Hello,

We're a young company opening VR attractions in shopping centres and at fairs. We need a single-seat VR ride shaped as a standing battle robot. The player sits in its chest with a headset and two control sticks, and his robot moves with the game. The first venues open this season, so the first units can't wait for long-lead tooling. After that we expect 50 a year. It should be a mid-priced ride: solid and good-looking, but not a showpiece.

Riders are adults up to 100 kg and 1.9 m, who climb in from the floor. The figure must turn either way without limit at 50°/s or more. The rider must feel at least 80 mm of rise and fall at 200 mm/s. Both gun arms should follow the aim from 5° below level to 25° above, with spinning barrels that can't hurt a finger.

Our pitches give a clear circle of 2.1 m inside the barrier and 2.8 m of height. Empty mass must stay under 650 kg, and our crew must be able to roll it over a hall floor and level it. Supply is one 220 V, 16 A single-phase socket, with 1.75 kW in play. It runs indoors, ten hours a day.

The public will climb on it. Allow 1,300 N on each step, 1,000 N on other low surfaces, a 300 N pull on anything the rider grips and 200 N hung on a gun muzzle. Moving seams mustn't take in fingers. Rider and attendant each need a stop, and the rider must get out if the power fails. We'll have it assessed to ISO 17842.

Our builder is a general fabrication shop with the usual suppliers: castings, composites, machining, mouldings, joinery, steelwork, printing, upholstery, sheet plastics, paint and electronics.

Regards

---

Coordinates: x across, y rearward from the turning axis, z up from the floor.

## What has to move, and how much

The figure must turn, but its legs needn't walk. Only the cockpit needs to rise. With about 87 kg of cockpit and a 100 kg rider, that is 187 × 9.81 = 1.8 kN. The hardest static cases are a person on the footrest, 0.5 m ahead of the axis, and 200 N on a muzzle.

| Choice | Taken | Rejected, and why |
|---|---|---|
| Turning | Whole figure on a pedestal | A bearing at the waist: the footrest reaches 514 mm ahead of the axis at z 700, but the legs stand 333 mm from it. They would collide. |
| Heave | Cockpit slides on the back | A lifting platform under everything: 593 kg, or 5.8 kN, instead of 1.8 kN |
| Yaw drive | Pinion on a toothed slewing ring | A friction wheel at the same radius: 450 N·m / 0.216 m = 2.1 kN, needing 4.2 kN of contact force at a friction of 0.5 |
| Skin | Vacuum-formed sheet | Hand laminating: 47 shells × 50 rides = 2,350 lay-ups a year. Injection moulding: 40 tools, many of them large and slow to make |

## A base that rolls, levels and turns

Six welded spokes end in levelling feet at 590 mm radius. Four castors hang 4 mm clear of the floor, so winding up the feet puts the ride on wheels. The nearest tipping line is 590 × cos 30° = 511 mm out. A person on the step tread's front edge, at 620 mm, adds 1,300 × 0.109 = 142 N·m, and a 300 N pull on a hand pod, 1.47 m up, 441 N·m, against roughly 4.8 kN × 0.51 m = 2,400 N·m from the ride's weight.

The 750 W servo gives 2.39 N·m through 50:1 and 108:18 teeth, 300:1 in all. We rate it at 450 N·m to suit the reducer. At 3,000 rpm the ride turns at 60°/s. With 508 kg turning at an assumed 0.45 m radius of gyration, or 103 kg·m², it gets there in about 0.24 s. The ring's seat and the reducer's pilot are cut in one set-up, which fixes the gear centres at 252 mm.

## Legs and spine

Two 100 × 100 × 4 mm posts inside the leg shells carry a 12 mm hip plate. Someone at the footrest's front edge puts 1,300 × 0.66 / 2 = 429 N·m into each, about 10 MPa. Ribs on the turntable carry the posts' tilting moment to the slewing ring. Two 60 mm tubes and two shoulder plates form the spine.

## Cockpit on rails

A servo cylinder with a 5 mm screw pitch gives 250 mm/s and 2.5 kN rated, against 1.8 kN. Two size 25 rails take the overhang. The footrest case gives 1,300 × 0.71 / 0.28 = 3.3 kN over each pair of blocks, 1.65 kN a block against 26.5 kN. Travel is 100 mm, with buffers 5 mm beyond each end. The cylinder's 130 mm stroke leaves 10 mm more at each end.

The frame is 40 × 40 × 2.5 mm tube. Either side alone must carry a person who stands wholly over one footrest rail, with the usual factor of 1.5 against S235's 235 MPa yield, or 157 MPa. Plain tube wouldn't: at the belt bolt the seat rail would see 1,300 × 0.55 = 715 N·m on about 2.7 cm³, or 265 MPa, and the upright's foot 1,300 × 0.66 = 858 N·m on about 4.1 cm³, or 209 MPa. So an 8 mm steel knee is welded along the outside of each rail and up its upright. That makes 4.9 cm³ and 146 MPa at the bolt, and 6.2 cm³ and 138 MPa at the foot. Ahead of the knee the plain rail sees 1,300 × 0.44 = 572 N·m, or 140 MPa. These sums leave out the cockpit's own weight and the weld notches. With under a tenth in hand at the bolt, strength and fatigue there have to be worked out before release.

A skirt under each cockpit side slides inside the hip with a 4 mm gap. An apron and a thin sill close the room under the seat.

## Arms and barrels

A linear actuator on a 150 mm crank would need 1.6 kN and leave an open pinch point beside the rider. A hollow-shaft gear motor hides in the shoulder, and the arm's cable passes through the shaft. The arm weighs in at an estimated 73 N·m, and 200 N on the muzzle ring, at 0.854 m, adds 171 N·m: 244 N·m. The drive gives 240 N·m rated and 400 N·m peak, and its brake holds 300 N·m. At the drive's peak the shaft's key sees 400 / 0.015 = 27 kN on 186 mm², about 143 MPa against C45's yield of about 340 MPa. Two 6008 bearings carry the shaft.

Each barrel cluster runs on two 6003 bearings, behind a coupling that slips at 0.5 N·m. At the muzzle ring's 59 mm radius that is 8.5 N.

## Getting in and out

Treads at 367 and 709 mm lead to the cushion at 1,140 mm. The canopy swings up 80°, to about 5° above level. Two 300 N gas springs act 8.5 mm past centre when shut: 600 × 0.0085 = 5 N·m holding it down. Open, their 60 mm lever lifts with 36 N·m against about 13 N·m of weight. Magnets lock the canopy during play and release when power goes.

## Pieces, materials and processes

| Pieces | Material and process | What that asks of the shape |
|---|---|---|
| Frames | S235 plate and tube; laser, saw, weld | Ring, rail and carriage seats milled after welding |
| 47 shells | ABS, 4 mm, vacuum formed | Sloped sides, rounded edges; 10 mm holes let M6 screws float |
| Deck and pod boards | 24 mm plywood, routed | Flat, trapped under the skin |
| Treads | Aluminium 5052, 5 mm | Grip pattern routed 1 mm deep |
| Shoulder housings, cannon bodies | Aluminium 6061, turned | Plain stepped diameters |
| Shafts, spindles, spacers | C45, turned | Bearing seats with relief between |
| Pinion | 42CrMo4, hobbed, hardened, ground | Keyed bore |
| Light covers, muzzle rings, window rim | Acrylic sheet | Flat; light covers hollowed for LEDs |
| Knee guards, mock wheels, sights | PETG, printed | No tools |
| Chin, hinge caps, pod bosses | PA12, powder printed | No tools |
| Cushions | Moulded skin foam | Drafted |
| Barrels; liners and flat trim; rear cover | ABS; turned; cut from sheet; bent hot | Round or flat; the cover's bends all parallel |

ABS alone wouldn't carry the public, so steel or plywood lies under the treads, decks, side pods and drive cover and behind the hand pods' walls.

## Power, stops and cables

Mains and the attendant's circuits cross a twelve-way slip ring. Mains climbs the right leg and the yaw motor's leads run down the left. A hanging loop feeds the cockpit. The arms carry 24 V only. Stops sit on both cockpit sides, on the back and on the attendant's pendant. Each one, like the belt and canopy switches, acts on a safety relay that stops the drives, cuts the barrel motors and closes the brakes. A key switch in the rear cover frees the lift's brake from its own battery, and works only when the power is off. The lift's drive then shorts the motor's windings.

## Build and service order

Base, slewing ring, turntable and yaw drive come first, then posts and spine. Rails, shoulder drives and cylinder follow, then pedestal and leg shells. The cockpit frame is hung and the electronics tray mounted before the seat, canopy, sides and torso skin go on. Arms, then the drive cover on its steel plate, come last. Four screws free the rear cover over the electronics. The drive cover and its plate lift off the finished ride to reach the ring's bolts and grease nipple.

## Check against the brief

| Target | Verdict |
|---|---|
| 50 a year, early first units | Process suits it: forming moulds, no injection tools; delivery to be tested |
| 100 kg, 1.9 m rider | Lift force met; about 1.1 m from cushion to roof; fit to be tested |
| Endless turning, 50°/s | Met: 60°/s |
| 80 mm at 200 mm/s | Met: 100 mm, 250 mm/s |
| Arms −5° to 25° | Met: −10° to 30° |
| Harmless barrels | 8.5 N at the rim, 16 N between the barrels; to be tested. The upper muzzle rings turn about 11 mm from the arms' liners, a gap that must close to 4 mm |
| 2.1 m circle | Met for the figure: about 920 mm radius turning, 940 mm as the canopy swings up; main switch and pendant stand outside it, at 1,350 mm |
| 2.8 m height | Met: 2,510 mm at the fins; open canopy lower, even raised |
| Under 650 kg | Estimate 493 kg; to be weighed |
| Rolling and levelling | Four castors, six feet; the feet lift only about 6 mm off the floor, so rolling is to be tested |
| 220 V, 1.75 kW | 8 A at 1.75 kW, which isn't shown: the servo drives are rated at 2.3 kW together, so the duty in play has to be worked out, then measured |
| Ten hours a day | Sealed bearings; the lift screw's life at 1.8 kN to be worked out, then life to be tested |
| Steps, low surfaces, grips | To be load tested, a single footrest rail first. The sticks miss: 300 N at 0.1 m puts 30 N·m on a 10 mm nylon shank, about 300 MPa against some 80, so they need shanks of heat-treated steel, as plain S235 would yield too. The feet have one stud each and no board, and need a steel plate on at least three studs under their tops. The drive cover would have only three studs under it, so an 8 mm steel plate on those studs backs its top: 1,000 × 0.52 / 4 = 130 N·m on about 3 cm³, or 43 MPa |
| 200 N on a muzzle | Held by the brake (300 N·m); missed on the motor's continuous rating, by 4 N·m at the ring and 14 N·m at the barrel tips, so the arm drives must be set to stop and brake when a load stays above 240 N·m; bonded barrels to be tested |
| Finger-safe seams | Missed: 4 mm at the skirts and at the root of the cockpit's rear seam, where the side liner runs 6.5 mm past the shell because a flush one would leave about 10 mm. Below the liner's step, at z 1300 with the cockpit down, the root still leaves 10 to 12 mm, over 20 mm of height, or 120 mm with the cockpit up. And the groove outside that root opens to about 25 mm, with up to 20 mm between arm and torso, and 39 mm between the turning pedestal and the fixed base. The groove needs a soft strip that reaches down to the hip; its shape between the drafted walls has to be worked out. The pedestal's seam must close to 4 mm; its sag under load has to be worked out first. The arms need a soft lip that wipes the torso, as screw heads stand 5 mm proud in that gap; whether it keeps fingers out is to be tested |
| Stops, exit without power | Provided; to be tested, above all the 442 mm step down if the lift stops at the top; the attendant's key at the rear cover then frees the lift's brake, and the cockpit sinks slowly against the motor's shorted windings, at a speed to be tested |
| ISO 17842 | To be assessed |
| Mid price | Not costed |

A weak spot stays open: formed walls thin on steep sides. The first formings have to be measured there, and thicker sheet used where they fall short. Step rises of 367 and 342 mm are high, so each ride comes with a boarding stair with handrails that halves both, wheeled outside the barrier before play. A person standing wholly over one footrest rail is still the first load test. The model that follows doesn't have the stair, the strip in the rear seam's groove, the closed pedestal seam or the arms' lips. All four are still to be drawn, as are the sticks' steel shanks, the feet's plates and studs and the closed gap at the muzzle rings. They hold up its release.

design.py (build123d, millimetres) builds the pieces and their assembly, and ends with product, the parts list, where each made piece names the folder of its shop programs. Part 1 of 5:

FILE: design.py
"""Single-seat VR mech ride. z is up, the yaw axis is the origin, the rider looks along -y and his left is +x."""
import math
from functools import cache
from typing import NamedTuple

from build123d import *


# ---------------------------------------------------------------- axes
LIFT_STROKE, OVERTRAVEL = 100, 5  # the limit switches trip in the free travel before each buffer
LIFT_RANGE = (-OVERTRAVEL, LIFT_STROKE + OVERTRAVEL)
SHOULDER_Y, SHOULDER_Z = 230, 1580
ELEVATION = {1: 16, -1: 12}
ELEVATION_RANGE = (-10, 30)
HINGE_Y, HINGE_Z = -116, 2100
CANOPY_SWING = 80
CANOPY_LEAN = 15
POST_X, POST_Y, SPLAY = 292, 160, 15
GUNS = ((511, 103), (494, -101))  # upper and lower cannon: x, and height over the shoulder axis
GUN_ROOT = 300  # from the shoulder axis forward to the gun plate's face
BARREL_PHASE = {1: (15, 35), -1: (25, 40)}
STICK_X, STICK_Y, STICK_SWING = 256, -300, 20
SIDES = (1, -1)

# ---------------------------------------------------------------- levels
SKIRT_Z, DECK_Z, POD_Z, STEP_Z, HUMP_Z = 120, 220, 258, 362, 368
FOOTREST_Z, HIP_Z, SEAT_Z, CONSOLE_Z, HOOD_Z = 704, 1000, 1084, 1250, 2160

UP = (Align.CENTER, Align.CENTER, Align.MIN)
DOWN = (Align.CENTER, Align.CENTER, Align.MAX)


def toward(point, way, x_dir=None):
    """The place at a point whose z runs along way."""
    return Location(Plane(origin=point, z_dir=way, x_dir=x_dir or ((0, 1, 0) if abs(way[0]) > 0.9 else (1, 0, 0))))


def side_plane(x):
    """Upright and fore-and-aft: its own x is y, its own y is z."""
    return Plane.YZ.offset(x)


def other_side(plane):
    """Where the mirrored piece of a shell on that plane stands."""
    o, x, z = plane.origin, plane.x_dir, plane.z_dir
    return Plane((-o.X, o.Y, o.Z), (x.X, -x.Y, -x.Z), (-z.X, z.Y, z.Z))


def on(plane, side=1):
    return Location(plane if side > 0 else other_side(plane))


def slab(x, thickness, side):
    """The place of a fore-and-aft plate that lies from x outward, on either side."""
    return Location(side_plane(x if side > 0 else -x - thickness))


def leg(side):
    return Pos(side * POST_X, POST_Y, 0) * Rot(0, 0, side * SPLAY)


def arm(side):
    return Pos(0, SHOULDER_Y, SHOULDER_Z) * Rot(-ELEVATION[side], 0, 0)


def both(points):
    """Points of the left half, and their mirror images."""
    return [*points, *((-p[0], *p[1:]) for p in reversed(points) if p[0])]


def level(x, *points):
    """Points (y, z) at one x."""
    return [(x, *p) for p in points]


def sloped(x, rate, *points):
    """Points (y, z) on a face that stands at x where y is 0, and rises with y."""
    return [(x + rate * y, y, z) for y, z in points]


def grid(a, b):
    return [(i * a / 2, j * b / 2) for i in SIDES for j in SIDES]


def polar(radius, angle):
    return radius * math.cos(math.radians(angle)), radius * math.sin(math.radians(angle))


def ring(diameter, count, start=0):
    return [polar(diameter / 2, start + 360 * k / count) for k in range(count)]


def outline(corners, radius=0):
    """A sketch through corners (x, y), rounded by radius, or (x, y, radius of their own)."""
    if sum(a[0] * b[1] - a[1] * b[0] for a, b in zip(corners, [*corners[1:], corners[0]])) < 0:
        corners = corners[::-1]
    with BuildSketch() as sketch:
        Polygon(*[c[:2] for c in corners], align=None)
        for c in corners:
            if r := c[2] if len(c) > 2 else radius:
                fillet(sketch.vertices().sort_by_distance((c[0], c[1], 0))[0], r)
    return sketch.sketch


def window(x0, x1, y0, y1, radius=8):
    return outline([(x0, y0), (x1, y0), (x1, y1), (x0, y1)], radius)


def disc(diameter, x=0, y=0):
    with BuildSketch() as sketch:
        with Locations((x, y)):
            Circle(diameter / 2)
    return sketch.sketch


def slot(a, b, width):
    with BuildSketch() as sketch:
        SlotCenterPoint(((a[0] + b[0]) / 2, (a[1] + b[1]) / 2), b, width)
    return sketch.sketch


def plate(shape, thickness, holes=(), windows=()):
    """A flat piece on z = 0. holes: (diameter, centres)."""
    with BuildPart() as piece:
        with BuildSketch():
            add(shape)
            for cut in windows:
                add(cut, mode=Mode.SUBTRACT)
            for diameter, centres in holes:
                with Locations(*centres):
                    Circle(diameter / 2, mode=Mode.SUBTRACT)
        extrude(amount=thickness)
    return piece.part


DIFFUSER_T, DIFFUSER_WALL, LAMP_T = 10, 3, 1.5


def diffuser_blank(room):
    return plate(offset(room, DIFFUSER_WALL), DIFFUSER_T)


def diffuser(room):
    """An opal cover, hollowed over this outline for the LEDs that lie under all of it."""
    blank = diffuser_blank(room)
    with BuildPart() as piece:
        add(blank)
        extrude(room, amount=DIFFUSER_T - DIFFUSER_WALL, dir=(0, 0, 1), mode=Mode.SUBTRACT)
    return piece.part


def mirrored(piece):
    with BuildPart() as other:
        add(piece)
        mirror(about=Plane.YZ, mode=Mode.REPLACE)
    return other.part


class Round(NamedTuple):
    """A turned piece along z. outside, inside: (diameter, z where it ends), from z = start; grooves: (diameter, z, width)."""
    start: float
    outside: tuple
    inside: tuple = ()
    grooves: tuple = ()


LEAD_IN, RAMP = 0.5, 2


def contour(steps, start, outward):
    """Points (r, z) along stepped diameters, with a lead-in chamfer on each free corner, and a ramp from a shallow relief up to its seat."""
    points, z0 = [], start
    for k, (d, z1) in enumerate(steps):
        drops = [outward * (d - steps[n][0]) if 0 <= n < len(steps) else math.inf for n in (k - 1, k + 1)]
        free, ramps = [drop > 2 * LEAD_IN for drop in drops], [RAMP * (-2 * LEAD_IN < drop < 0) for drop in drops]
        r, edge = d / 2, d / 2 - outward * LEAD_IN
        points += [(edge, z0), (r, z0 + LEAD_IN)] if free[0] else [(r, z0 + ramps[0])]
        points += [(r, z1 - LEAD_IN), (edge, z1)] if free[1] else [(r, z1 - ramps[1])]
        z0 = z1
    return points


def turned(shape):
    bore = contour(shape.inside, shape.start, -1) or [(0, shape.start), (0, shape.outside[-1][1])]
    with BuildPart() as piece:
        with BuildSketch(Plane.XZ):
            Polygon(*contour(shape.outside, shape.start, 1), *reversed(bore), align=None)
            for d, z, width in shape.grooves:
                with Locations((d / 2, z)):
                    Rectangle(5, width, align=Align.MIN, mode=Mode.SUBTRACT)
        revolve(axis=Axis.Z)
    return piece.part


# ---------------------------------------------------------------- formed shells
# The wall is even here, while a formed one thins down its steep sides; steel or plywood lies under what is stood on or pulled at
WALL = 4
EDGE = 10  # radius on the facets' edges
DRAFT = 3
BOND, THICK_BOND = 0.12, 0.19  # lines of adhesive or sealant
TRIM = 14  # the form runs on at least this far below the rim
CLEAR = {3: 3.4, 4: 4.5, 5: 5.5, 6: 6.6, 8: 9, 10: 11, 12: 13.5}
FLOAT = 10  # a shell's hole for M6: 2 mm of float each way for welded studs and shrinkage, under an 18 mm washer


class Shell(NamedTuple):
    """A shell with its rim on z = 0, drawn along +z."""
    body: object  # body(inset): the solid under the skin, or under the skin less inset
    ends: tuple = (None, None, None, None)  # x0, x1, y0, y1 where it is cut open
    cuts: tuple = ()  # sketches routed through along z
    holes: tuple = ()  # (diameter, point on the skin, outward direction)
    rim: float = 0  # how far the rim is trimmed back


def formed(shell):
    x0, x1, y0, y1 = (far if end is None else end for end, far in zip(shell.ends, (-3000, 3000, -3000, 3000)))
    skin, room, bounds = shell.body(0), shell.body(WALL), Pos(0, 0, shell.rim) * window(x0, x1, y0, y1, 0)
    with BuildPart() as piece:
        add(skin)
        extrude(bounds, amount=1000, mode=Mode.INTERSECT)
        add(room, mode=Mode.SUBTRACT)
        if shell.cuts:
            extrude([f for cut in shell.cuts for f in cut.faces()], amount=1000, dir=(0, 0, 1), mode=Mode.SUBTRACT)
        for diameter, point, way in shell.holes:
            with Locations(toward(point, way)):
                Cylinder(diameter / 2, 4 * WALL, mode=Mode.SUBTRACT)
    return piece.part


def local(plane, point):
    return tuple(round(v, 6) for v in plane.to_local_coords(Vector(point)))


def bored(plane, points, diameter=FLOAT, way=None):
    """Holes of a shell at these points of its skin: along the draw, or along way."""
    along = local(plane, plane.origin + Vector(way)) if way else (0, 0, 1)
    return tuple((diameter, local(plane, p), along) for p in points)


def facets(plane, corners, inset, radius=EDGE):
    """A faceted boss through its corners with rounded edges. From the corners on the rim it runs on below it."""
    xs, ys, zs = zip(*(plane.to_local_coords(Vector(c)) for c in corners))
    width, length = max(xs) - min(xs), max(ys) - min(ys)
    core = [Vector(x + radius * (1 - 2 * (x - min(xs)) / width), y + radius * (1 - 2 * (y - min(ys)) / length), z - radius - TRIM * (1 - z / max(zs))) for x, y, z in zip(xs, ys, zs)]
    with BuildPart() as boss:
        ConvexPolyhedron(core)
        offset(amount=radius - inset, kind=Kind.ARC)
    return boss.part


def pad(corners, height, inset, radius=EDGE):
    """A drafted boss on an outline (x, y, corner radius) at the rim, with a rounded top edge."""
    shape, lean = outline(corners), math.radians(DRAFT)
    with BuildPart() as boss:
        with BuildSketch(Plane.XY.offset(-2 * TRIM)):
            add(shape)
            offset(amount=2 * TRIM * math.tan(lean) - inset / math.cos(lean))
        extrude(amount=height - inset + 2 * TRIM, taper=DRAFT)
        fillet(boss.faces().sort_by(Axis.Z)[-1].edges(), radius - inset)
    return boss.part


def merged(*bosses):
    with BuildPart() as whole:
        for boss in bosses:
            add(boss)
    return whole.part


def faceted(plane, *bosses, radius=EDGE):
    return cache(lambda inset: merged(*[facets(plane, corners, inset, radius) for corners in bosses]))


def facet_at(plane, corners, point, across, radius=EDGE):
    """The seat of a trim piece: on the facet of that boss which is nearest to the point, with its x along across."""
    spot = Vector(local(plane, point))
    face = min(facets(plane, corners, 0, radius).faces().filter_by(GeomType.PLANE), key=lambda f: f.distance_to(spot))
    foot = spot - face.normal_at() * (spot - face.center()).dot(face.normal_at())
    origin = plane.from_local_coords(foot)
    normal = plane.from_local_coords(foot + face.normal_at()) - origin
    return Plane(origin, Vector(across) - normal * normal.dot(Vector(across)), normal)


# ---------------------------------------------------------------- pedestal skin
SKIRT, DECK = Plane.XY.offset(SKIRT_Z), Plane.XY.offset(DECK_Z)
DECK_SEAM, REAR_SEAM, DECK_END, DECK_EDGE, SEAM = 310, 120, 625, 16, 1
DECK_PLAN = [(240, -DECK_END, 30), (606, -600, 134), (606, -428, 26), (500, -428, 26), (500, 470, 26), (606, 470, 26), (606, DECK_END, 120), (240, DECK_END, 30)]
CENTRE_PLAN = both([(380, 4 - DECK_END, 30), (380, DECK_END, 30)])
DECK_SCREWS = [(480, -510, DECK_Z), (450, 300, DECK_Z), (480, 540, DECK_Z), (455, -290, DECK_Z)]
REAR_DECK_SCREWS = both([(230, 540, DECK_Z)])
FOOT_STUD = (0, -425)  # in the leg's frame
STEP_FRONT = -648
STEP_PLAN = both([(290, STEP_FRONT, 30), (290, -378, 40), (212, -282, 40)])
STEP_CHEEK = [(124, -640, 120), (146, -660, 120), (296, -660, 120), (311, -612, 120), (311, -340, 120), (146, -340, 120),
              (196, -652, 264), (290, -652, 264), (294, -612, 264), (294, -440, 264), (180, -628, 292), (270, -628, 292), (270, -410, 292)]
STEP_SCREWS = both([(215, -585, STEP_Z), (215, -400, STEP_Z)])
STEP_FACE = Plane((0, STEP_FRONT, SKIRT_Z), (1, 0, 0), (0, -math.cos(math.radians(DRAFT)), math.sin(math.radians(DRAFT))))
FASCIA = both([(126, 2), (182, 170), (256, 170), (256, 222)])
STEP_SIDE = Plane((STEP_PLAN[0][0], 0, SKIRT_Z), (0, 1, 0), (math.cos(math.radians(DRAFT)), 0, math.sin(math.radians(DRAFT))))
FASCIA_T, STEP_BAND = 10, (-614, -398, 178, 222)
BADGE = both([(88, 61), (132, 169)])
BADGE_ROOM = outline(BADGE, 5)
BEZEL = both([(102, 44), (156, 186)])
BADGE_LAMP, LAMP_HOLE = 115, 8  # for a lamp's lead
SIDE_POD = [(524, -420, 120), (640, -420, 120), (700, 70, 120), (700, 260, 120), (640, 462, 120), (518, 462, 120), (506, 420, 120), (506, -340, 120),
            (630, -412, 222), (692, 72, 228), (692, 256, 228), (634, 454, 228), (534, -410, 246), (606, -410, 246),
            (618, -300, POD_Z), (660, 76, POD_Z), (660, 248, POD_Z), (606, 440, POD_Z), (526, 440, POD_Z), (515, -300, POD_Z)]
POD_SCREWS = [(580, -200, POD_Z), (580, 330, POD_Z)]
BRACKET_NOTCH, BRACKET_NOTCH_Z = 50, 142  # in the walls that deck and side pod turn to each other
HUMP_PLAN = both([(226, -236, 26), (226, -130, 60), (70, 440, 40)])  # its rear end lifts out between the calves
HUMP_SCREWS = both([(134, -176, HUMP_Z), (0, 345, HUMP_Z)])
HUMP_PLATE_T, HUMP_SCREW_L = 8, 25
EDGE_LIGHT_Z, EDGE_LIGHT_H, EDGE_LIGHT_WAY, LIGHT_T = 158, 26, 340, 6
STEP_TREAD = both([(262, -620), (262, -388), (198, -310)])
TREAD_T, CHEQUER, CHEQUER_BAR, CHEQUER_W, CHEQUER_H = 5, 52, 38, 3, 1
TREAD_SINK = 11.2  # ISO 10642 M5


def post_notch(side):
    return outline([tuple((leg(side) * Pos(u, v)).position)[:2] for u, v in ((-74, -62), (74, -62), (74, 62), (-74, 62))], 8)


def bracket_notches(x, way):
    return bored(SKIRT, [(x, y, BRACKET_NOTCH_Z) for _, y, _ in POD_SCREWS], BRACKET_NOTCH, (way, 0, 0))


def deck_shell():
    foot_stud = tuple((leg(1) * Pos(*FOOT_STUD, DECK_Z)).position)
    return Shell(lambda inset: pad(DECK_PLAN, DECK_Z - SKIRT_Z, inset, DECK_EDGE), (DECK_SEAM + SEAM, None, None, None), (post_notch(1),),
                 bored(SKIRT, DECK_SCREWS) + bored(SKIRT, [foot_stud], 20) + bored(SKIRT, [(EDGE_LIGHT_WAY, 10 - DECK_END, EDGE_LIGHT_Z + EDGE_LIGHT_H / 2)], 8, (0, -1, 0))
                 + bracket_notches(499, 1))


def make_deck_left():
    return formed(deck_shell())


def make_deck_right():
    return mirrored(make_deck_left())


def step_housing_shell():
    def body(inset):
        return merged(pad(CENTRE_PLAN, DECK_Z - SKIRT_Z, inset, DECK_EDGE), pad(STEP_PLAN, STEP_Z - SKIRT_Z, inset, 14),
                      *[facets(SKIRT, [(s * x, y, z) for x, y, z in STEP_CHEEK], inset) for s in SIDES])
    lamp = tuple(STEP_FACE.from_local_coords((0, BADGE_LAMP, 0)))
    return Shell(body, (-DECK_SEAM, DECK_SEAM, None, REAR_SEAM), (post_notch(1), post_notch(-1), outline(both([(185, -200), (185, -75), (58, 400)]), 20)),
                 bored(SKIRT, STEP_SCREWS) + bored(SKIRT, [lamp], LAMP_HOLE, tuple(STEP_FACE.z_dir)))


def make_step_housing():
    return formed(step_housing_shell())


def rear_deck_shell():
    return Shell(lambda inset: pad(both([(380, REAR_SEAM - 80, 30), (380, DECK_END, 30)]), DECK_Z - SKIRT_Z, inset, DECK_EDGE),
                 (-DECK_SEAM, DECK_SEAM, REAR_SEAM + SEAM, None), step_housing_shell().cuts, bored(SKIRT, REAR_DECK_SCREWS))


def make_rear_deck():
    return formed(rear_deck_shell())


def side_pod_shell():
    return Shell(faceted(SKIRT, SIDE_POD, radius=14), holes=bored(SKIRT, POD_SCREWS) + bracket_notches(510, -1))


def make_side_pod_left():
    return formed(side_pod_shell())


def make_side_pod_right():
    return mirrored(make_side_pod_left())


def drive_cover_shell():
    return Shell(lambda inset: pad(HUMP_PLAN, HUMP_Z - DECK_Z, inset), holes=bored(DECK, HUMP_SCREWS), rim=SEAM)


def make_drive_cover():
    return formed(drive_cover_shell())


def make_step_fascia():
    return plate(outline(FASCIA, 5), FASCIA_T, windows=[outline(BEZEL, 14)])


def make_step_band():
    """It carries the fascia's top band along the step's side, over a groove."""
    return plate(window(*STEP_BAND, 5), FASCIA_T)


def make_badge():
    return diffuser(BADGE_ROOM)


def make_edge_light_left():
    """Flexible LED strip, as it lies round the deck's front corner."""
    outer, inner = (pad(DECK_PLAN, DECK_Z - SKIRT_Z, -t, DECK_EDGE) for t in (LIGHT_T, 0.2))
    with BuildPart() as strip:
        add(outer)
        with Locations((DECK_SEAM + 4, -700, EDGE_LIGHT_Z - SKIRT_Z)):
            Box(400, 234, EDGE_LIGHT_H, align=Align.MIN, mode=Mode.INTERSECT)
        add(inner, mode=Mode.SUBTRACT)
    return strip.part


def make_edge_light_right():
    return mirrored(make_edge_light_left())


def chequer_bars(corners, screws):
    """The ends of the bars of a five-bar pattern, laid diagonally inside an outline."""
    face, bars, q = outline(corners).face(), [], math.sqrt(0.5)
    middle, rim = face.center(), face.outer_wire()
    for i in range(-6, 7):
        for j in range(-6, 7):
            for k in range(-2, 3):
                ends = [(9 * k, s * CHEQUER_BAR / 2)[::1 if (i + j) % 2 else -1] for s in SIDES]
                ends = [(round(middle.X + q * ((i - j) * CHEQUER + u - v), 1), round(middle.Y + q * ((i + j) * CHEQUER + u + v), 1)) for u, v in ends]
                centre = [sum(c) / 2 for c in zip(*ends)]
                if all(face.is_inside(e) and rim.distance_to(e) > 6 for e in ends) and all(math.dist(p, s[:2]) > 13 for s in screws for p in (*ends, centre)):
                    bars.append(ends)
    return bars


def tread_blank(corners):
    return plate(outline(corners, 8), TREAD_T)


def tread(corners, screws):
    """The five-bar pattern is routed into plain plate."""
    blank, bars = tread_blank(corners), chequer_bars(corners, screws)
    with BuildPart() as piece:
        add(blank)
        with BuildSketch(Plane.XY.offset(TREAD_T)):
            with Locations(*[Pos((a[0] + b[0]) / 2, (a[1] + b[1]) / 2) * Rot(0, 0, math.copysign(45, (b[0] - a[0]) * (b[1] - a[1]))) for a, b in bars]):
                SlotCenterToCenter(CHEQUER_BAR, CHEQUER_W)
        extrude(amount=-CHEQUER_H, mode=Mode.SUBTRACT)
        with Locations(*[(*s[:2], TREAD_T) for s in screws]):
            CounterSinkHole(CLEAR[5] / 2, TREAD_SINK / 2, counter_sink_angle=90)
    return piece.part


def make_step_tread():
    return tread(STEP_TREAD, STEP_SCREWS)


# ---------------------------------------------------------------- leg skin, in the leg's frame: x across, y back from the post
LEG_MID = side_plane(0)
ANKLE_X, SHIN_X, THIGH_X = 92, 104, 112
ANKLE = level(0, (-196, 180), (140, 180), (116, 480), (-160, 480)) + level(ANKLE_X, (-160, 190), (112, 190), (92, 440), (-128, 440))
SHIN = level(0, (-252, 540), (-256, 690), (136, 820), (132, 380), (-110, 360)) + level(SHIN_X, (-176, 530), (-180, 670), (104, 780), (102, 400), (-90, 384))
FENDER = level(0, (-366, 494), (-350, 532), (-296, 556), (-130, 524), (-70, 396), (-188, 424)) + level(60, (-354, 498), (-342, 524), (-295, 545), (-140, 512), (-90, 416), (-184, 436))
KNEE_CUP = (level(0, (-306, 606), (-322, 690), (-80, 822), (-10, 800), (-10, 690), (-200, 586)) + level(62, (-298, 612), (-313, 688))
            + level(122, (-225, 650), (-232, 716), (-90, 794), (-56, 780), (-56, 726)))
KNEE_LIP = level(0, (-318, 566), (-326, 596), (-130, 716), (-80, 660), (-160, 552)) + level(72, (-310, 571), (-317, 595)) + level(113, (-250, 584), (-256, 622), (-140, 702), (-120, 676), (-168, 604))
THIGH = level(0, (-179, 680), (-150, 1040), (152, 1040), (144, 690)) + level(62, (-171, 686), (-142, 1034)) + level(THIGH_X, (-103, 696), (-112, 1030), (126, 1030), (118, 730))
LEG_SCREWS = [(ANKLE_X, 0, 375), (THIGH_X, 0, 800)]
ANKLE_CAP, ANKLE_CAP_H, ANKLE_CAP_AT = both([(25, -50), (50, -16), (50, 28), (30, 50)]), 36, (ANKLE_X, -76, 322)
HEEL_AT, HEEL_SLOPE, HEEL_LEAN = (ANKLE_X, -20, 285), (120, 100), 24
HEEL_FACE = Rot(0, -HEEL_LEAN, 0) * Pos(HEEL_SLOPE[0] / 2, 0)
KNEE_CLASP = both([(20, -26), (29, -34), (37, -28), (32, -22), (42, -15), (42, 30), (32, 30), (32, -7), (18, -15)])
KNEE_CLASP_AT, KNEE_SEAT = toward((0, -323, 649), (0, -1, -0.2)), (-200, 750, 53)
CALF_PAD = level(SHIN_X, (-164, 534), (-84, 400), (88, 414), (90, 720), (0, 690), (-164, 576)) + level(SHIN_X + 30, (-132, 538), (-68, 426), (68, 436), (70, 690), (8, 668), (-132, 566))
THIGH_PAD = level(THIGH_X, (-80, 850), (-50, 822), (90, 822), (110, 850), (110, 970), (90, 992), (-60, 992), (-84, 970)) + level(THIGH_X + 32, (-52, 856), (84, 856), (84, 964), (-54, 964))
FOOT_SILL_Z = 252
FOOT_SILL = both([(60, -462, DECK_Z), (104, -422, DECK_Z), (125, -300, DECK_Z), (119, -202, DECK_Z),
                  (54, -454, FOOT_SILL_Z), (100, -418, FOOT_SILL_Z), (122, -300, FOOT_SILL_Z), (116, -205, FOOT_SILL_Z)])
SILL = Plane.XY.offset(FOOT_SILL_Z + BOND)
FOOT_CHEEK = [*((x, y, SILL.origin.Z) for x, y in ((42, -436), (96, -402), (118, -300), (112, -212), (42, -212))),
              (50, -384, 350), (88, -366, 350), (55, -318, 412), (84, -310, 412), (55, -228, 412), (84, -228, 412), (110, -296, 340), (104, -220, 340)]
WHEEL_Y, WHEEL_Z, WHEEL_R, WHEEL_W = -300, 385, 105, 82
KNEE_Y, KNEE_Z, KNEE_R, KNEE_W, KNEE_HUB_W = -172, 762, 146, 116, 176
PRINT_WALL = 3


def leg_half_shell():
    return Shell(faceted(LEG_MID, ANKLE, SHIN, FENDER, KNEE_CUP, KNEE_LIP, THIGH), (None, None, DECK_Z + SEAM, HIP_Z - 2), holes=bored(LEG_MID, LEG_SCREWS), rim=BOND)


@cache
def make_leg_half_left():
    return formed(leg_half_shell())


def make_leg_half_right():
    return mirrored(make_leg_half_left())


def calf_pad_shell():
    return Shell(faceted(side_plane(SHIN_X), CALF_PAD), cuts=(slot((-30, 530), (10, 505), 30),))


def make_calf_pad_left():
    return formed(calf_pad_shell())


def make_calf_pad_right():
    return mirrored(make_calf_pad_left())


def thigh_pad_shell():
    return Shell(faceted(side_plane(THIGH_X), THIGH_PAD))


def make_thigh_pad_left():
    return formed(thigh_pad_shell())


def make_thigh_pad_right():
    return mirrored(make_thigh_pad_left())


def foot_shell():
    return Shell(faceted(DECK, FOOT_SILL), holes=bored(DECK, [(*FOOT_STUD, FOOT_SILL_Z)]), rim=SEAM)


def make_foot():
    return formed(foot_shell())


def foot_cheek_shell():
    return Shell(faceted(SILL, FOOT_CHEEK))


def make_foot_cheek_left():
    return formed(foot_cheek_shell())


def make_foot_cheek_right():
    return mirrored(make_foot_cheek_left())


def tyre(radius, width, hub_width):
    """A mock tyre about z, with bevelled shoulders."""
    r, w, h = radius, width / 2, hub_width / 2
    with BuildPart() as body:
        with BuildSketch(Plane.XZ):
            Polygon((0, -h), (r - (h - w), -h), (r, -w), (r, w), (r - (h - w), h), (0, h), align=None)
        revolve(axis=Axis.Z)
    return body.part


def treaded(radius, width, hub_width, angles):
    """A tyre with a stepped groove across its tread at each angle."""
    w, outer = width / 2 + 4, tyre(radius, width, hub_width)
    steps = [(0, -w), (0, -w / 2), (7, -w / 4), (7, w / 4), (0, w / 2), (0, w)]
    groove = outline([*steps, *((a + 4, b) for a, b in reversed(steps))])
    with BuildPart() as piece:
        add(outer)
        with BuildSketch(*[Plane(Rot(0, 0, a) * Location(side_plane(radius - 3))) for a in angles]):
            add(groove)
        extrude(amount=6, mode=Mode.SUBTRACT)
    return piece.part


def make_ankle_wheel():
    """About its own axis; it stands on the foot's sill on a ramp, and is cut away under the fender."""
    floor = FOOT_SILL_Z + THICK_BOND - WHEEL_Z
    wheel = treaded(WHEEL_R, WHEEL_W - 14, WHEEL_W, range(129, 225, 12))
    ramp, hidden = outline([(-108, floor + 5), (-108, floor), (40, floor), (40, -80), (-70, -62)]), outline([(-78, 104), (120, 24), (120, 130)])
    with BuildPart() as piece:
        add(wheel)
        extrude(ramp, amount=WHEEL_W / 2, both=True)
        extrude(hidden, amount=WHEEL_W, both=True, mode=Mode.SUBTRACT)
    return piece.part


def make_knee_guard():
    """About its own axis; the sector that stands in the corner between knee cup and thigh."""
    wheel = treaded(KNEE_R, KNEE_W, KNEE_HUB_W, range(112, 200, 16))
    half = Pos(-KNEE_Y, -KNEE_Z) * merged(facets(LEG_MID, KNEE_CUP, 0), facets(LEG_MID, THIGH, -SEAM))
    sector = outline([(-160, -50), (-128, -50), (22, 6), (22, 160), (-160, 160)])
    with BuildPart() as piece:
        add(wheel)
        extrude(sector, amount=KNEE_HUB_W, mode=Mode.INTERSECT)
        add(half, mode=Mode.SUBTRACT)
        mirror(about=Plane.XY)
    return piece.part


def make_ankle_cap():
    """The faceted mock pivot on the outer ankle."""
    shape = outline(ANKLE_CAP)
    with BuildPart() as cap:
        extrude(shape, amount=ANKLE_CAP_H, taper=25)
        chamfer(cap.faces().sort_by(Axis.Z)[-1].edges(), 2)
    return cap.part


def make_heel_spur():
    """The wedge that flares the heel; x runs rearward, and the grille lies on its slope."""
    length, height = HEEL_SLOPE
    rear, rise = polar(length, HEEL_LEAN)
    with BuildPart() as spur:
        with BuildSketch(Plane.XZ):
            Polygon((0, 0), (rear, 0), (rear, PRINT_WALL + rise), (0, PRINT_WALL), align=None)
        extrude(amount=height / 2, both=True)
        chamfer(spur.faces().sort_by(Axis.X)[-1].edges().filter_by(Axis.Z), 3)
    return spur.part


def make_heel_grille():
    return plate(outline(both([(56, -45), (44, 45)]), 8), 10, windows=[slot((-30, z), (30, z), 10) for z in (-30, -10, 10, 30)])


def make_knee_clasp():
    """Its back follows the knee cup's ridge."""
    shape, cup = outline(KNEE_CLASP, 2), KNEE_CLASP_AT.inverse() * on(LEG_MID) * facets(LEG_MID, KNEE_CUP, 0)
    with BuildPart() as clasp:
        extrude(shape, amount=-20)
        split(bisect_by=Plane.YZ)
        add(cup, mode=Mode.SUBTRACT)
        mirror(about=Plane.YZ)
    return clasp.part


# ---------------------------------------------------------------- rear torso skin
FLANK, FLANK_X, HIP_X, FIN_X = side_plane(275), 400, 394, 328
FLANK_BODY = (level(275, (88, 1176), (88, 2078), (506, 2098), (651, 1954), (651, 1158), (546, 1062)) + level(376, (98, 1206), (98, 2060), (410, 2076))
              + level(300, (504, 2094), (647, 1952), (647, 1160), (544, 1066)) + level(FLANK_X, (126, 1212), (112, 1960), (400, 1980), (470, 1880), (470, 1330), (330, 1210)))
FLANK_HIP = (level(275, (-48, 960), (-110, 1022), (-110, 1280), (200, 1280), (610, 1240), (620, 1128), (440, 960)) + level(300, (612, 1126), (436, 962))
             + level(HIP_X, (-48, 970), (-104, 1026), (-104, 1272), (200, 1272), (300, 1230), (286, 970)))
HIP_MOUTH = [(-140, 1146), (-90, 1146), (86, 1250), (86, 1310), (-140, 1310)]
FIN_SEAT = level(275, (124, 2000), (124, 2184), (404, 2184), (590, 2010)) + level(FIN_X, (130, 2008), (130, 2178), (384, 2178), (480, 2016))
FLANK_SCREWS = level(FLANK_X, (170, 1340), (330, 1340), (170, 1900), (330, 1900))
FIN_BOLTS = [(200, 2135), (310, 2135)]
HIP_CAP = (level(HIP_X, (-92, 1064), (-60, 1036), (60, 1078), (160, 1160), (98, 1228), (72, 1236), (-92, 1138))
           + level(HIP_X + 30, (-70, 1078), (-52, 1062), (50, 1098), (130, 1162), (80, 1212), (-70, 1124)))
BACK_Y, BACK_HALF, BACK_BEND = 640, 273, 14
BACK_PROFILE = [(468, HIP_Z), (BACK_Y, 1160), (BACK_Y, 1950), (400, 2184), (200, 2184)]
BACK_SCREWS = both(level(240, (BACK_Y, 1200), (BACK_Y, 1910)))
VENT_Z, VENT_X, SERVICE_STOP = 1860, 110, (0, BACK_Y, 1740)
RELEASE_AT = (-130, BACK_Y, 1580)  # the key that frees the lift's brake
FIN_Z, FIN_T, FIN_PLATE_T, FIN_PIVOT_AT = 2200, 58, 6, (378, 2280)
FIN_PIVOT = Round(0, ((48, 18), (18, 32)))
FIN_BASE = [(104, -114), (144, 98), (208, 128), (398, 106), (404, -102)]
FIN_BASE_BAY = [(136, -92), (166, 72), (220, 98), (374, 78), (378, -82)]
FIN_SCREWS = [(177, 89), (336, 91)]
FIN_BLADE = [(214, 116), (214, 146), (250, 290), (276, 310), (384, 278), (384, 94)]
FIN_EYE = [(250, 140), (290, 282), (362, 258), (366, 128)]
SIGHT = [(116, -4), (100, 68), (140, 112), (270, 126), (270, -4)]
SIGHT_W, SIGHT_CAP, SIGHT_RIVETS = 76, (58, 50, 3), grid(36, 28)


def flank_shell():
    return Shell(faceted(FLANK, FLANK_BODY, FLANK_HIP, FIN_SEAT), (None, None, HIP_Z, None), (disc(108, SHOULDER_Y, SHOULDER_Z), outline(HIP_MOUTH, 7)),
                 bored(FLANK, FLANK_SCREWS) + bored(FLANK, level(FIN_X, *FIN_BOLTS), CLEAR[8]))


@cache
def make_flank_left():
    return formed(flank_shell())


def make_flank_right():
    return mirrored(make_flank_left())


def hip_cap_shell():
    return Shell(faceted(side_plane(HIP_X), HIP_CAP))


def make_hip_cap_left():
    return formed(hip_cap_shell())


def make_hip_cap_right():
    return mirrored(make_hip_cap_left())


def rear_cover_openings():
    """Holes and slots in x and z. Air comes in at the lower slots, and the fans blow out through the upper ones."""
    vents = [slot((s * VENT_X - 36, z + dz), (s * VENT_X + 36, z + dz), 9) for s in SIDES for z in (VENT_Z, 1250) for dz in range(-36, 37, 18)]
    fans = [(s * VENT_X + a, VENT_Z + b) for s in SIDES for a, b in grid(FAN_PITCH, FAN_PITCH)]
    return [(FLOAT, [p[::2] for p in BACK_SCREWS]), (CLEAR[4], fans), (22.5, [SERVICE_STOP[::2], RELEASE_AT[::2]])], vents


def make_rear_cover():
    """The service cover, bent hot from flat sheet"""
    holes, vents = rear_cover_openings()
    with BuildPart() as cover:
        with BuildSketch(Plane.YZ):
            with BuildLine():
                FilletPolyline(*BACK_PROFILE, radius=BACK_BEND)
                offset(amount=WALL, side=Side.LEFT)
            make_face()
        extrude(amount=BACK_HALF, both=True)
        with BuildSketch(Plane.XZ.offset(-BACK_Y)):
            add(vents)
            for diameter, centres in holes:
                with Locations(*centres):
                    Circle(diameter / 2)
        extrude(amount=WALL, mode=Mode.SUBTRACT)
    return cover.part


def fin_base_shell():
    return Shell(lambda inset: pad([(*p, 16) for p in FIN_BASE], FIN_T, inset), cuts=(outline(FIN_BASE_BAY, 6),), holes=bored(Plane.XY, [(*p, FIN_T) for p in FIN_SCREWS], CLEAR[4]), rim=BOND)


def make_fin_base_left():
    return formed(fin_base_shell())


def make_fin_plate():
    return plate(outline(FIN_BASE, 16), FIN_PLATE_T, [(CLEAR[8], [(y, z - FIN_Z) for y, z in FIN_BOLTS])], [window(176, 260, -14, 16, 4)])


def make_fin_pivot():
    return turned(FIN_PIVOT)


def make_fin_base_right():
    return mirrored(make_fin_base_left())


def make_fin_blade_left():
    """It stands on the fin plate's edge, and follows the fin base's drafted top."""
    shape, eye, flute = outline(FIN_BLADE), outline(FIN_EYE, 8), outline([(204, 142), (220, 142), (256, 282), (240, 282)])
    base, edge = fin_base_shell().body(-SEAM / 2), Pos(0, BOND) * outline(FIN_BASE, 16)
    with BuildPart() as seat:
        add(base)
        split(bisect_by=Plane.XY)
        extrude(edge, amount=-FIN_PLATE_T)
    with BuildPart() as blade:
        extrude(Pos(0, 0, -FIN_PLATE_T) * shape, amount=FIN_T - 4)
        chamfer(blade.edges().filter_by(Plane.XY), 4)
        extrude(eye, amount=FIN_T, both=True, mode=Mode.SUBTRACT)
        extrude(Pos(0, 0, 8) * flute, amount=FIN_T - 32, mode=Mode.SUBTRACT)
        add(seat.part, mode=Mode.SUBTRACT)
    return blade.part


def make_fin_blade_right():
    return mirrored(make_fin_blade_left())


def make_sight():
    """The mock gun sight on the inner side of each fin."""
    shape, mouth = outline(SIGHT), outline([(90, 6), (126, 6), (114, 60), (80, 60)])
    low, high = (Vector(*p, SIGHT_W / 2) for p in SIGHT[1:3])
    brow = Plane((low + high) / 2, (0, 0, 1), Vector(0, 0, 1).cross(high - low))
    with BuildPart() as sight:
        extrude(shape, amount=SIGHT_W)
        chamfer(sight.edges().filter_by(Plane.XY), 4)
        extrude(Pos(0, 0, 12) * mouth, amount=SIGHT_W - 24, mode=Mode.SUBTRACT)
        with Locations(toward((124, 34, SIGHT_W / 2), (-1, 0, 0))):
            Cylinder(15, 26, align=UP)
            Cylinder(9, 60, mode=Mode.SUBTRACT)
        with Locations(brow):  # a mock cover with its rivets
            Box(*SIGHT_CAP, align=UP)
            with Locations(*[(*p, SIGHT_CAP[2]) for p in SIGHT_RIVETS]):
                Cone(4, 2.5, 1.5, align=UP)
    return sight.part


# ---------------------------------------------------------------- cockpit skin
SIDE, SIDE_X, SIDE_BACK = side_plane(305), 396, 82
LINER_BACK = 88.5  # leaves 4 mm to the flank
SIDE_LOWER = level(305, (-280, 1254), (-120, 1400), (SIDE_BACK, 1400), (SIDE_BACK, 1254)) + level(SIDE_X - 6, (-260, 1260), (-120, 1393), (76, 1393), (76, 1260))
SIDE_SKIRT = level(305, (-100, 1028), (-100, 1286), (80, 1286), (80, 1114)) + level(HIP_X - 2 * WALL, (-96, 1034), (-96, 1280), (74, 1280), (74, 1117))  # inside the hip
SIDE_SILL = level(305, (-84, 1300), (-238, 1552), (-176, 1690), (-60, 1730), (79, 1730), (79, 1290)) + level(SIDE_X, (-84, 1316), (-228, 1550), (-110, 1640), (72, 1660), (72, 1306))
SIDE_POST_Y = 44
SIDE_WAIST = level(305, (-160, 1600), (-130, 1900), (76, 1900), (76, 1600)) + level(SIDE_X + 8, (-146, 1610), (-124, 1830), (-40, 1850), (-40, 1610)) + level(384, (68, 1880), (68, 1610))
SIDE_SHOULDER = (level(305, (-150, 1790), (-196, 1900), (-186, 1990), (-90, 2040), (-26, 2156), (SIDE_BACK, 2156), (SIDE_BACK, 1790))
                 + level(360, (-172, 1904), (-164, 1978), (-12, 2148), (76, 2148)) + level(380, (-116, 1812), (-130, 1960), (-40, 2020), (72, 2020), (72, 1812)))
SIDE_SCREWS = [(SIDE_X, SIDE_POST_Y, 1360), (SIDE_X, SIDE_POST_Y, 1540), (380, SIDE_POST_Y, 1960)]
SIDE_LINER = [(-150, 1253), (-150, 1400), (-236, 1550), (-172, 1690), (-146, 1830), (-192, 1900), (-184, 1990), (-90, 2040), (-26, 2156), (20, 2156), (20, 2076),
              (LINER_BACK, 2076), (LINER_BACK, 1300), (36, 1300), (36, 1253), (80, 1253), (80, 1114), (-100, 1028), (-100, 1253)]
LINER_SCREWS = [(SIDE_POST_Y, 1420), (SIDE_POST_Y, 1860)]
SIDE_LAMPS = [(SIDE_X, -96, 1550), (SIDE_X + 8, -108, 1720)]
FLANK_ROOM = outline([(-124, 1587), (-86, 1592), (-63, 1468), (27, 1412), (22, 1403), (-90, 1458)], 3.5)
WAIST_ROOM, WAIST_LEAN = slot((0, -83), (0, 83), 24), 5.5
SPEAKER_AT, SPEAKER_PITCH = (-70, 1930), 62
POD = Plane((240, -470, 0), (100, 305, 0), (305, -100, 0))
POD_X, POD_APEX = SIDE_X + 2, Vector(1000, -430, 1400)  # a frustum
POD_RIM = [POD.origin + POD.x_dir * (y - POD.origin.Y) / POD.x_dir.Y + (0, 0, z) for y, z in ((-474, 1426), (-282, 1554), (-250, 1550), (-160, 1396), (-324, 1220))]
POD_BODY = POD_RIM + [p + (POD_APEX - p) * (POD_X - p.X) / (POD_APEX.X - p.X) for p in POD_RIM]
# Riders pull themselves up by the pods, so the outer wall of each is screwed to a steel stay
POD_WALL, HAND_POD_SCREWS = facet_at(POD, POD_BODY, (POD_X, -323, 1400), (0, 1, 0)), [(-88, 15), (28, 90), (84, -4)]
STAY = Plane((*tuple(POD_WALL.origin)[:2], 0), POD_WALL.z_dir, (0, 0, 1))  # x runs outward from the wall
STAY_FOOT, STAY_T, POD_PLATE_T = (-104, -56), 15, 5
STAY_BOLT_X, STAY_THREAD = (-93, -67), (15, 19)
STAY_BOLTS = [tuple(STAY.from_local_coords((x, 0)))[:2] for x in STAY_BOLT_X]
CONSOLE = Plane.XY.offset(1178)
CONSOLE_PLAN = [(206, -352, 20), (396, -352, 20), (396, -140, 20), (299, -140, 20), (299, 130, 20), (206, 130, 20)]
STICK_SCREWS = [(STICK_X + a, STICK_Y + b) for a, b in grid(44, 60)]
RIDER_STOP = (-70, 1480)  # y, z
PAN_Z = 1024
PAN = Plane.XY.offset(PAN_Z)
PAN_PLAN = both([(266, -294, 50), (266, 190, 30)])
PAN_BOLSTER = [(196, -286, PAN_Z), (271, -280, PAN_Z), (271, 176, PAN_Z), (196, 176, PAN_Z), (216, -274, 1174), (260, -270, 1174), (260, 160, 1174), (216, 160, 1174)]
PAN_HORN = both([(70, -312, PAN_Z), (70, -240, PAN_Z), (46, -302, 1152), (46, -262, 1152)])
PAN_SCREWS = both([(180, 90, SEAT_Z), (180, -200, SEAT_Z)])
BELT_ANCHORS, BELT_LEAN, BELT_REACH = both([(180, 50, SEAT_Z)]), 50, 290  # under the hips: the belt pulls the pelvis down and back
TUB, TUB_Y = Plane((0, 84, 0), (-1, 0, 0), (0, 1, 0)), 140
TUB_PLAN = both([(268, 1300, 30), (268, 2074, 30)])
TUB_SCREWS = both(level(180, (TUB_Y, 1560), (TUB_Y, 1900)))
WIND_Z, FAN_PITCH = 1850, 105
CALF, CALF_Y = Plane((0, -196, 0), (1, 0, 0), (0, -1, 0)), -270
CALF_PLAN = both([(256, 660, 30), (256, 1060, 30)])
CALF_CHEEK = [(206, -196, 670), (264, -196, 670), (264, -196, 890), (206, -196, 890), (222, -320, 862), (252, -320, 862), (226, -420, 688), (244, -420, 688)]
CALF_SCREWS = both(level(180, (CALF_Y, 780), (CALF_Y, 970)))
CALF_LIGHT_Z, CALF_ROOM = 885, outline(both([(19, -77), (29, 77)]), 5)
FOOTREST = Plane.XY.offset(655)
FOOTREST_PLAN = both([(76, -478, 20), (108, -514, 20), (212, -514, 30), (264, -486, 30), (264, -150, 20)])
FOOTREST_TREAD = both([(82, -464), (114, -500), (208, -500), (250, -477), (250, -420), (200, -420), (200, -276)])
FOOTREST_SCREWS = both([(180, -450, FOOTREST_Z), (180, -310, FOOTREST_Z)])
HOOD = Plane.XY.offset(HOOD_Z)
HOOD_FLAT_Z = 2250
HOOD_BODY = both([(232, -130, HOOD_Z), (296, -70, HOOD_Z), (296, 60, HOOD_Z), (226, -124, 2206), (280, -62, 2210), (276, 50, 2210), (0, 6, 2324), (0, 50, 2318)])
BROW = both([(212, -13), (210, 13)])
HOOD_TAIL = both([(240, -20, HOOD_Z), (240, 196, HOOD_Z), (176, 0, HOOD_FLAT_Z), (176, 186, HOOD_FLAT_Z)])
HOOD_SCREWS = both([(130, 160, HOOD_FLAT_Z)])


def cockpit_side_shell():
    return Shell(faceted(SIDE, SIDE_LOWER, SIDE_SILL, SIDE_WAIST, SIDE_SHOULDER, SIDE_SKIRT), holes=bored(SIDE, SIDE_SCREWS) + bored(SIDE, SIDE_LAMPS, LAMP_HOLE), rim=BOND)


@cache
def make_cockpit_side_left():
    return formed(cockpit_side_shell())


def make_cockpit_side_right():
    return mirrored(make_cockpit_side_left())


def make_side_liner():
    y, z = SPEAKER_AT
    return plate(outline(SIDE_LINER, 3), WALL, [(CLEAR[4], [(y + a, z + b) for a, b in grid(SPEAKER_PITCH, SPEAKER_PITCH)]), (FLOAT, LINER_SCREWS), (22.5, [RIDER_STOP])],
                 [slot((y - 22, z + dz), (y + 22, z + dz), 6) for dz in (-18, -6, 6, 18)])


def make_flank_light():
    return diffuser(FLANK_ROOM)


def make_flank_light_right():
    return mirrored(make_flank_light())


def make_waist_light():
    return diffuser(WAIST_ROOM)


def hand_pod_shell():
    return Shell(faceted(POD, POD_BODY), (None, None, CONSOLE_Z + SEAM, None), holes=bored(POD, [POD_WALL.from_local_coords(p) for p in HAND_POD_SCREWS], way=tuple(POD_WALL.z_dir)))


def make_hand_pod_left():
    return formed(hand_pod_shell())


def make_hand_pod_right():
    return mirrored(make_hand_pod_left())


def make_pod_boss():
    """The raised rectangle on a hand pod's nose."""
    with BuildPart() as boss:
        with BuildSketch():
            RectangleRounded(92, 118, 12)
        extrude(amount=14, taper=25)
        with BuildSketch(Plane.XY.offset(14)):
            RectangleRounded(54, 72, 3)
            Rectangle(40, 56, mode=Mode.SUBTRACT)
        extrude(amount=-5, mode=Mode.SUBTRACT)
        Box(66, 92, 6, align=UP, mode=Mode.SUBTRACT)
    return boss.part


def console_shell():
    knee, stay = window(220, 256, SIDE_POST_Y - 14, SIDE_BACK + 30), STAY * window(STAY_FOOT[0] - 3, STAY_FOOT[1] + 3, -STAY_T / 2 - 3, STAY_T / 2 + 3, 5)
    return Shell(lambda inset: pad(CONSOLE_PLAN, CONSOLE_Z - CONSOLE.origin.Z, inset), (None, None, None, SIDE_BACK), (knee, stay),
                 bored(CONSOLE, [(*p, CONSOLE_Z) for p in STICK_SCREWS], CLEAR[5]) + bored(CONSOLE, [(STICK_X, STICK_Y, CONSOLE_Z)], 50))


def make_console_left():
    return formed(console_shell())


def make_console_right():
    return mirrored(make_console_left())


def seat_pan_shell():
    def body(inset):
        return merged(pad(PAN_PLAN, SEAT_Z - PAN.origin.Z, inset), facets(PAN, PAN_HORN, inset), *[facets(PAN, [(s * x, y, z) for x, y, z in PAN_BOLSTER], inset) for s in SIDES])
    return Shell(body, (None, None, None, TUB_Y - 6), holes=bored(PAN, PAN_SCREWS) + bored(PAN, BELT_ANCHORS, 20))


def make_seat_pan():
    return formed(seat_pan_shell())


def tub_shell():
    return Shell(lambda inset: pad(TUB_PLAN, TUB_Y - TUB.origin.Y, inset, 20), cuts=tuple(slot((-36, WIND_Z + dz), (36, WIND_Z + dz), 9) for dz in range(-36, 37, 18)),
                 holes=bored(TUB, TUB_SCREWS) + bored(TUB, [(a, TUB_Y, WIND_Z + b) for a, b in grid(FAN_PITCH, FAN_PITCH)], CLEAR[4]))


def make_tub():
    return formed(tub_shell())


def calf_panel_shell():
    def body(inset):
        return merged(pad(CALF_PLAN, CALF.origin.Y - CALF_Y, inset), *[facets(CALF, [(s * x, y, z) for x, y, z in CALF_CHEEK], inset) for s in SIDES])
    return Shell(body, (None, None, FOOTREST_Z + SEAM, PAN.origin.Z - SEAM), holes=bored(CALF, CALF_SCREWS) + bored(CALF, [(0, CALF_Y, CALF_LIGHT_Z)], LAMP_HOLE))


def make_calf_panel():
    return formed(calf_panel_shell())


def make_calf_light():
    return diffuser(CALF_ROOM)


def make_calf_bezel():
    return plate(outline(both([(38, -96), (50, 96)]), 16), 10, windows=[outline(both([(25, -83), (35, 83)]), 10)])


def footrest_shell():
    return Shell(lambda inset: pad(FOOTREST_PLAN, FOOTREST_Z - FOOTREST.origin.Z, inset), (None, None, None, CALF_Y - 2), holes=bored(FOOTREST, FOOTREST_SCREWS))


def make_footrest():
    return formed(footrest_shell())


def make_footrest_tread():
    return tread(FOOTREST_TREAD, FOOTREST_SCREWS)


def hood_shell():
    return Shell(faceted(HOOD, HOOD_BODY, HOOD_TAIL), holes=bored(HOOD, HOOD_SCREWS))


def make_hood():
    return formed(hood_shell())


def make_brow():
    return plate(outline(BROW, 8), WALL)


# ---------------------------------------------------------------- canopy, on its leaning rim plane: x across, y up the rim, z out
HINGE = Plane((0, HINGE_Y, HINGE_Z), (1, 0, 0), (0, -math.cos(math.radians(CANOPY_LEAN)), math.sin(math.radians(CANOPY_LEAN))))
CANOPY = Plane(Location(HINGE) * Pos(0, 40))
SHIELD_HALF = 240
# y, and the shield's height on the crease, half-way out and at SHIELD_HALF
SHIELD = [(10, 12, 12, 10), (-100, 62, 57, 40), (-210, 124, 108, 68), (-320, 180, 152, 84), (-430, 221, 180, 90), (-540, 242, 186, 74),
          (-650, 224, 162, 34), (-760, 188, 116, 2), (-870, 146, 70, -14)]
SHIELD_EDGE = [(0, -672), (40, -694), (104, -782), (122, -780), (176, -716), (182, -668)]
CHEEK = [(170, -112, 0), (240, -104, 0), (298, -250, 0), (288, -480, 0), (264, -626, 0), (214, -660, 0), (130, -660, 0), (100, -560, 0), (120, -330, 0),
         (186, -130, 52), (218, -126, 52), (140, -350, 136), (196, -350, 134), (286, -252, 64), (120, -556, 162), (176, -556, 160), (260, -556, 100),
         (140, -642, 120), (194, -642, 118), (248, -620, 74)]
CHEEK_SLOTS = [(262, -280), (256, -348), (248, -410), (238, -482)]
TABS, TAB_H, TAB_T = [(284, -236), (286, -420), (272, -552)], 18, 6  # screwed to the cheeks' outer walls
BLADE_RISE = 0.08
RIM_OUTER = [(216, -22), (197, -240), (158, -382), (0, -578)]
RIM_INNER = [(182, -62), (158, -268), (120, -384), (0, -538)]
CHIN = both([(70, -650), (108, -740), (82, -790), (70, -850)])
RIM_T = 5
RIM_TILT, LAND_DRAFT, LAND_DEPTH = 21.5, 28, 76
WINDOW = Plane(Pos(0, RIM_OUTER[0][1], 23) * Rot(-RIM_TILT, 0, 0))


def rim_outline(points, radius):
    """An outline that is given as seen along the draw, on the window's own plane."""
    return shield_outline([(x, (y - WINDOW.origin.Y) / math.cos(math.radians(RIM_TILT))) for x, y in points], radius)

def shield(rise):
    """The solid under the canopy's face, raised square to it by rise."""
    with BuildPart() as body:
        for k, (y, *heights) in enumerate(SHIELD):
            before, after, (a, b, c) = SHIELD[max(k - 1, 0)], SHIELD[min(k + 1, len(SHIELD) - 1)], heights
            across = [(4 * b - 3 * a - c) / SHIELD_HALF, (c - a) / SHIELD_HALF, (a - 4 * b + 3 * c) / SHIELD_HALF]
            a, b, c = (h + rise * math.hypot(1, u, (q - p) / (after[0] - before[0])) for h, u, p, q in zip(heights, across, before[1:], after[1:]))
            with BuildSketch(Plane.XZ.offset(-y)):
                with BuildLine():
                    for s in SIDES:
                        Bezier((0, a), (s * SHIELD_HALF / 2, 2 * b - (a + c) / 2), (s * SHIELD_HALF, c))
                    Polyline((SHIELD_HALF, c), (SHIELD_HALF, -40), (-SHIELD_HALF, -40), (-SHIELD_HALF, c))
                make_face()
        loft()
    return body.part


def shield_outline(points, radius):
    """A straight top, and two arcs down each side to the point."""
    with BuildSketch() as sketch:
        with BuildLine():
            Line(points[0], (-points[0][0], points[0][1]))
            for s in SIDES:
                flank = ThreePointArc(*[(s * x, y) for x, y in points[:3]])
                TangentArc(flank @ 1, points[3], tangent=flank % 1)
        make_face()
        corners = sketch.vertices().sort_by(Axis.Y)
        fillet([corners[0], *corners[-2:]], radius)
    return sketch.sketch


@cache
def tab_seats():
    """The seats of the canopy's screws, left then right: as high on the wall as lets each tab stand on the rim plane."""
    seats = []
    for x, y in TABS:
        wall = facet_at(Plane.XY, CHEEK, (x, y, TAB_H), (0, 1, 0))
        wall = Plane(wall.origin, Vector(0, 0, 1).cross(wall.z_dir), wall.z_dir)
        heel = wall.from_local_coords((0, -TAB_H, -WALL - TAB_T))
        seats.append((wall.origin - wall.y_dir * heel.Z / wall.y_dir.Z, wall.z_dir))
    return [toward((s * p.X, p.Y, p.Z), (s * n.X, n.Y, n.Z), (-n.Y, s * n.X, 0)) for s in SIDES for p, n in seats]


def canopy_shell():
    def body(inset):
        lean, draft, land = math.radians(LAND_DRAFT), math.tan(math.radians(DRAFT)), rim_outline(RIM_OUTER, 8)
        blank, cheek = shield(-inset), facets(Plane.XY, CHEEK, inset)
        with BuildPart() as face:
            add(blank)
            split(bisect_by=Plane.YZ)
            split(bisect_by=Plane((SHIELD_HALF - 12, 0, 0), z_dir=(1, 0, 0.25)).offset(-inset), keep=Keep.BOTTOM)
            fillet(face.faces().sort_by(Axis.X)[-1].edges().sort_by(Axis.Z)[-1], EDGE - inset)
            for y, way in ((SHIELD[0][0] - 4, 1), (SHIELD[-1][0] + 4, -1)):
                split(bisect_by=Plane((0, y, 0), z_dir=(0, way, draft)).offset(-inset), keep=Keep.BOTTOM)
            split(bisect_by=WINDOW.offset(-inset - 1), keep=Keep.BOTTOM)
        with BuildPart() as canopy:
            with BuildSketch(WINDOW.offset(-LAND_DEPTH)):
                add(land)
                offset(amount=3 + LAND_DEPTH * math.tan(lean) - inset / math.cos(lean))
            extrude(amount=LAND_DEPTH - inset, taper=LAND_DRAFT)
            fillet(canopy.faces().filter_by(WINDOW).sort_by(Axis.Z)[-1].edges(), 8 - inset)
            split(bisect_by=Plane.YZ)
            add(face.part)
            add(cheek)
            mirror(about=Plane.YZ)
        return canopy.part
    below = outline(both([*SHIELD_EDGE, (280, -668), (280, -900)]), 7)
    corners = [window(*sorted((s * 220, s * 280)), -102, 40, 7) for s in SIDES]
    vents = [slot((s * (x - 8), y + 3), (s * (x + 8), y - 3), 13) for s in SIDES for x, y in CHEEK_SLOTS]
    seams = [slot((s * 64, -574), (s * 124, -748), 13) for s in SIDES]
    screws = tuple((FLOAT, tuple(seat.position), tuple(seat.z_axis.direction)) for seat in tab_seats())
    return Shell(body, (None, None, None, RIM_OUTER[0][1]), (shield_outline(RIM_INNER, 10), *vents, *seams, *corners, below), screws, BOND)


def make_canopy():
    return formed(canopy_shell())


def make_window_rim():
    """It lies on the flat of the canopy's land, inside its rounded edge."""
    return plate(offset(rim_outline(RIM_OUTER, 8), -3), RIM_T, windows=[rim_outline(RIM_INNER, 10)])


def make_chin():
    face, back, shape = shield(-WALL - BOND), shield(-WALL - BOND - PRINT_WALL), outline(CHIN, 12)
    with BuildPart() as chin:
        extrude(shape, amount=300)
        add(face, mode=Mode.INTERSECT)
        add(back, mode=Mode.SUBTRACT)
    return chin.part


CAP_X, CAP_R, CAP_H, CAP_SOCKET = 264, 27, 76, 42
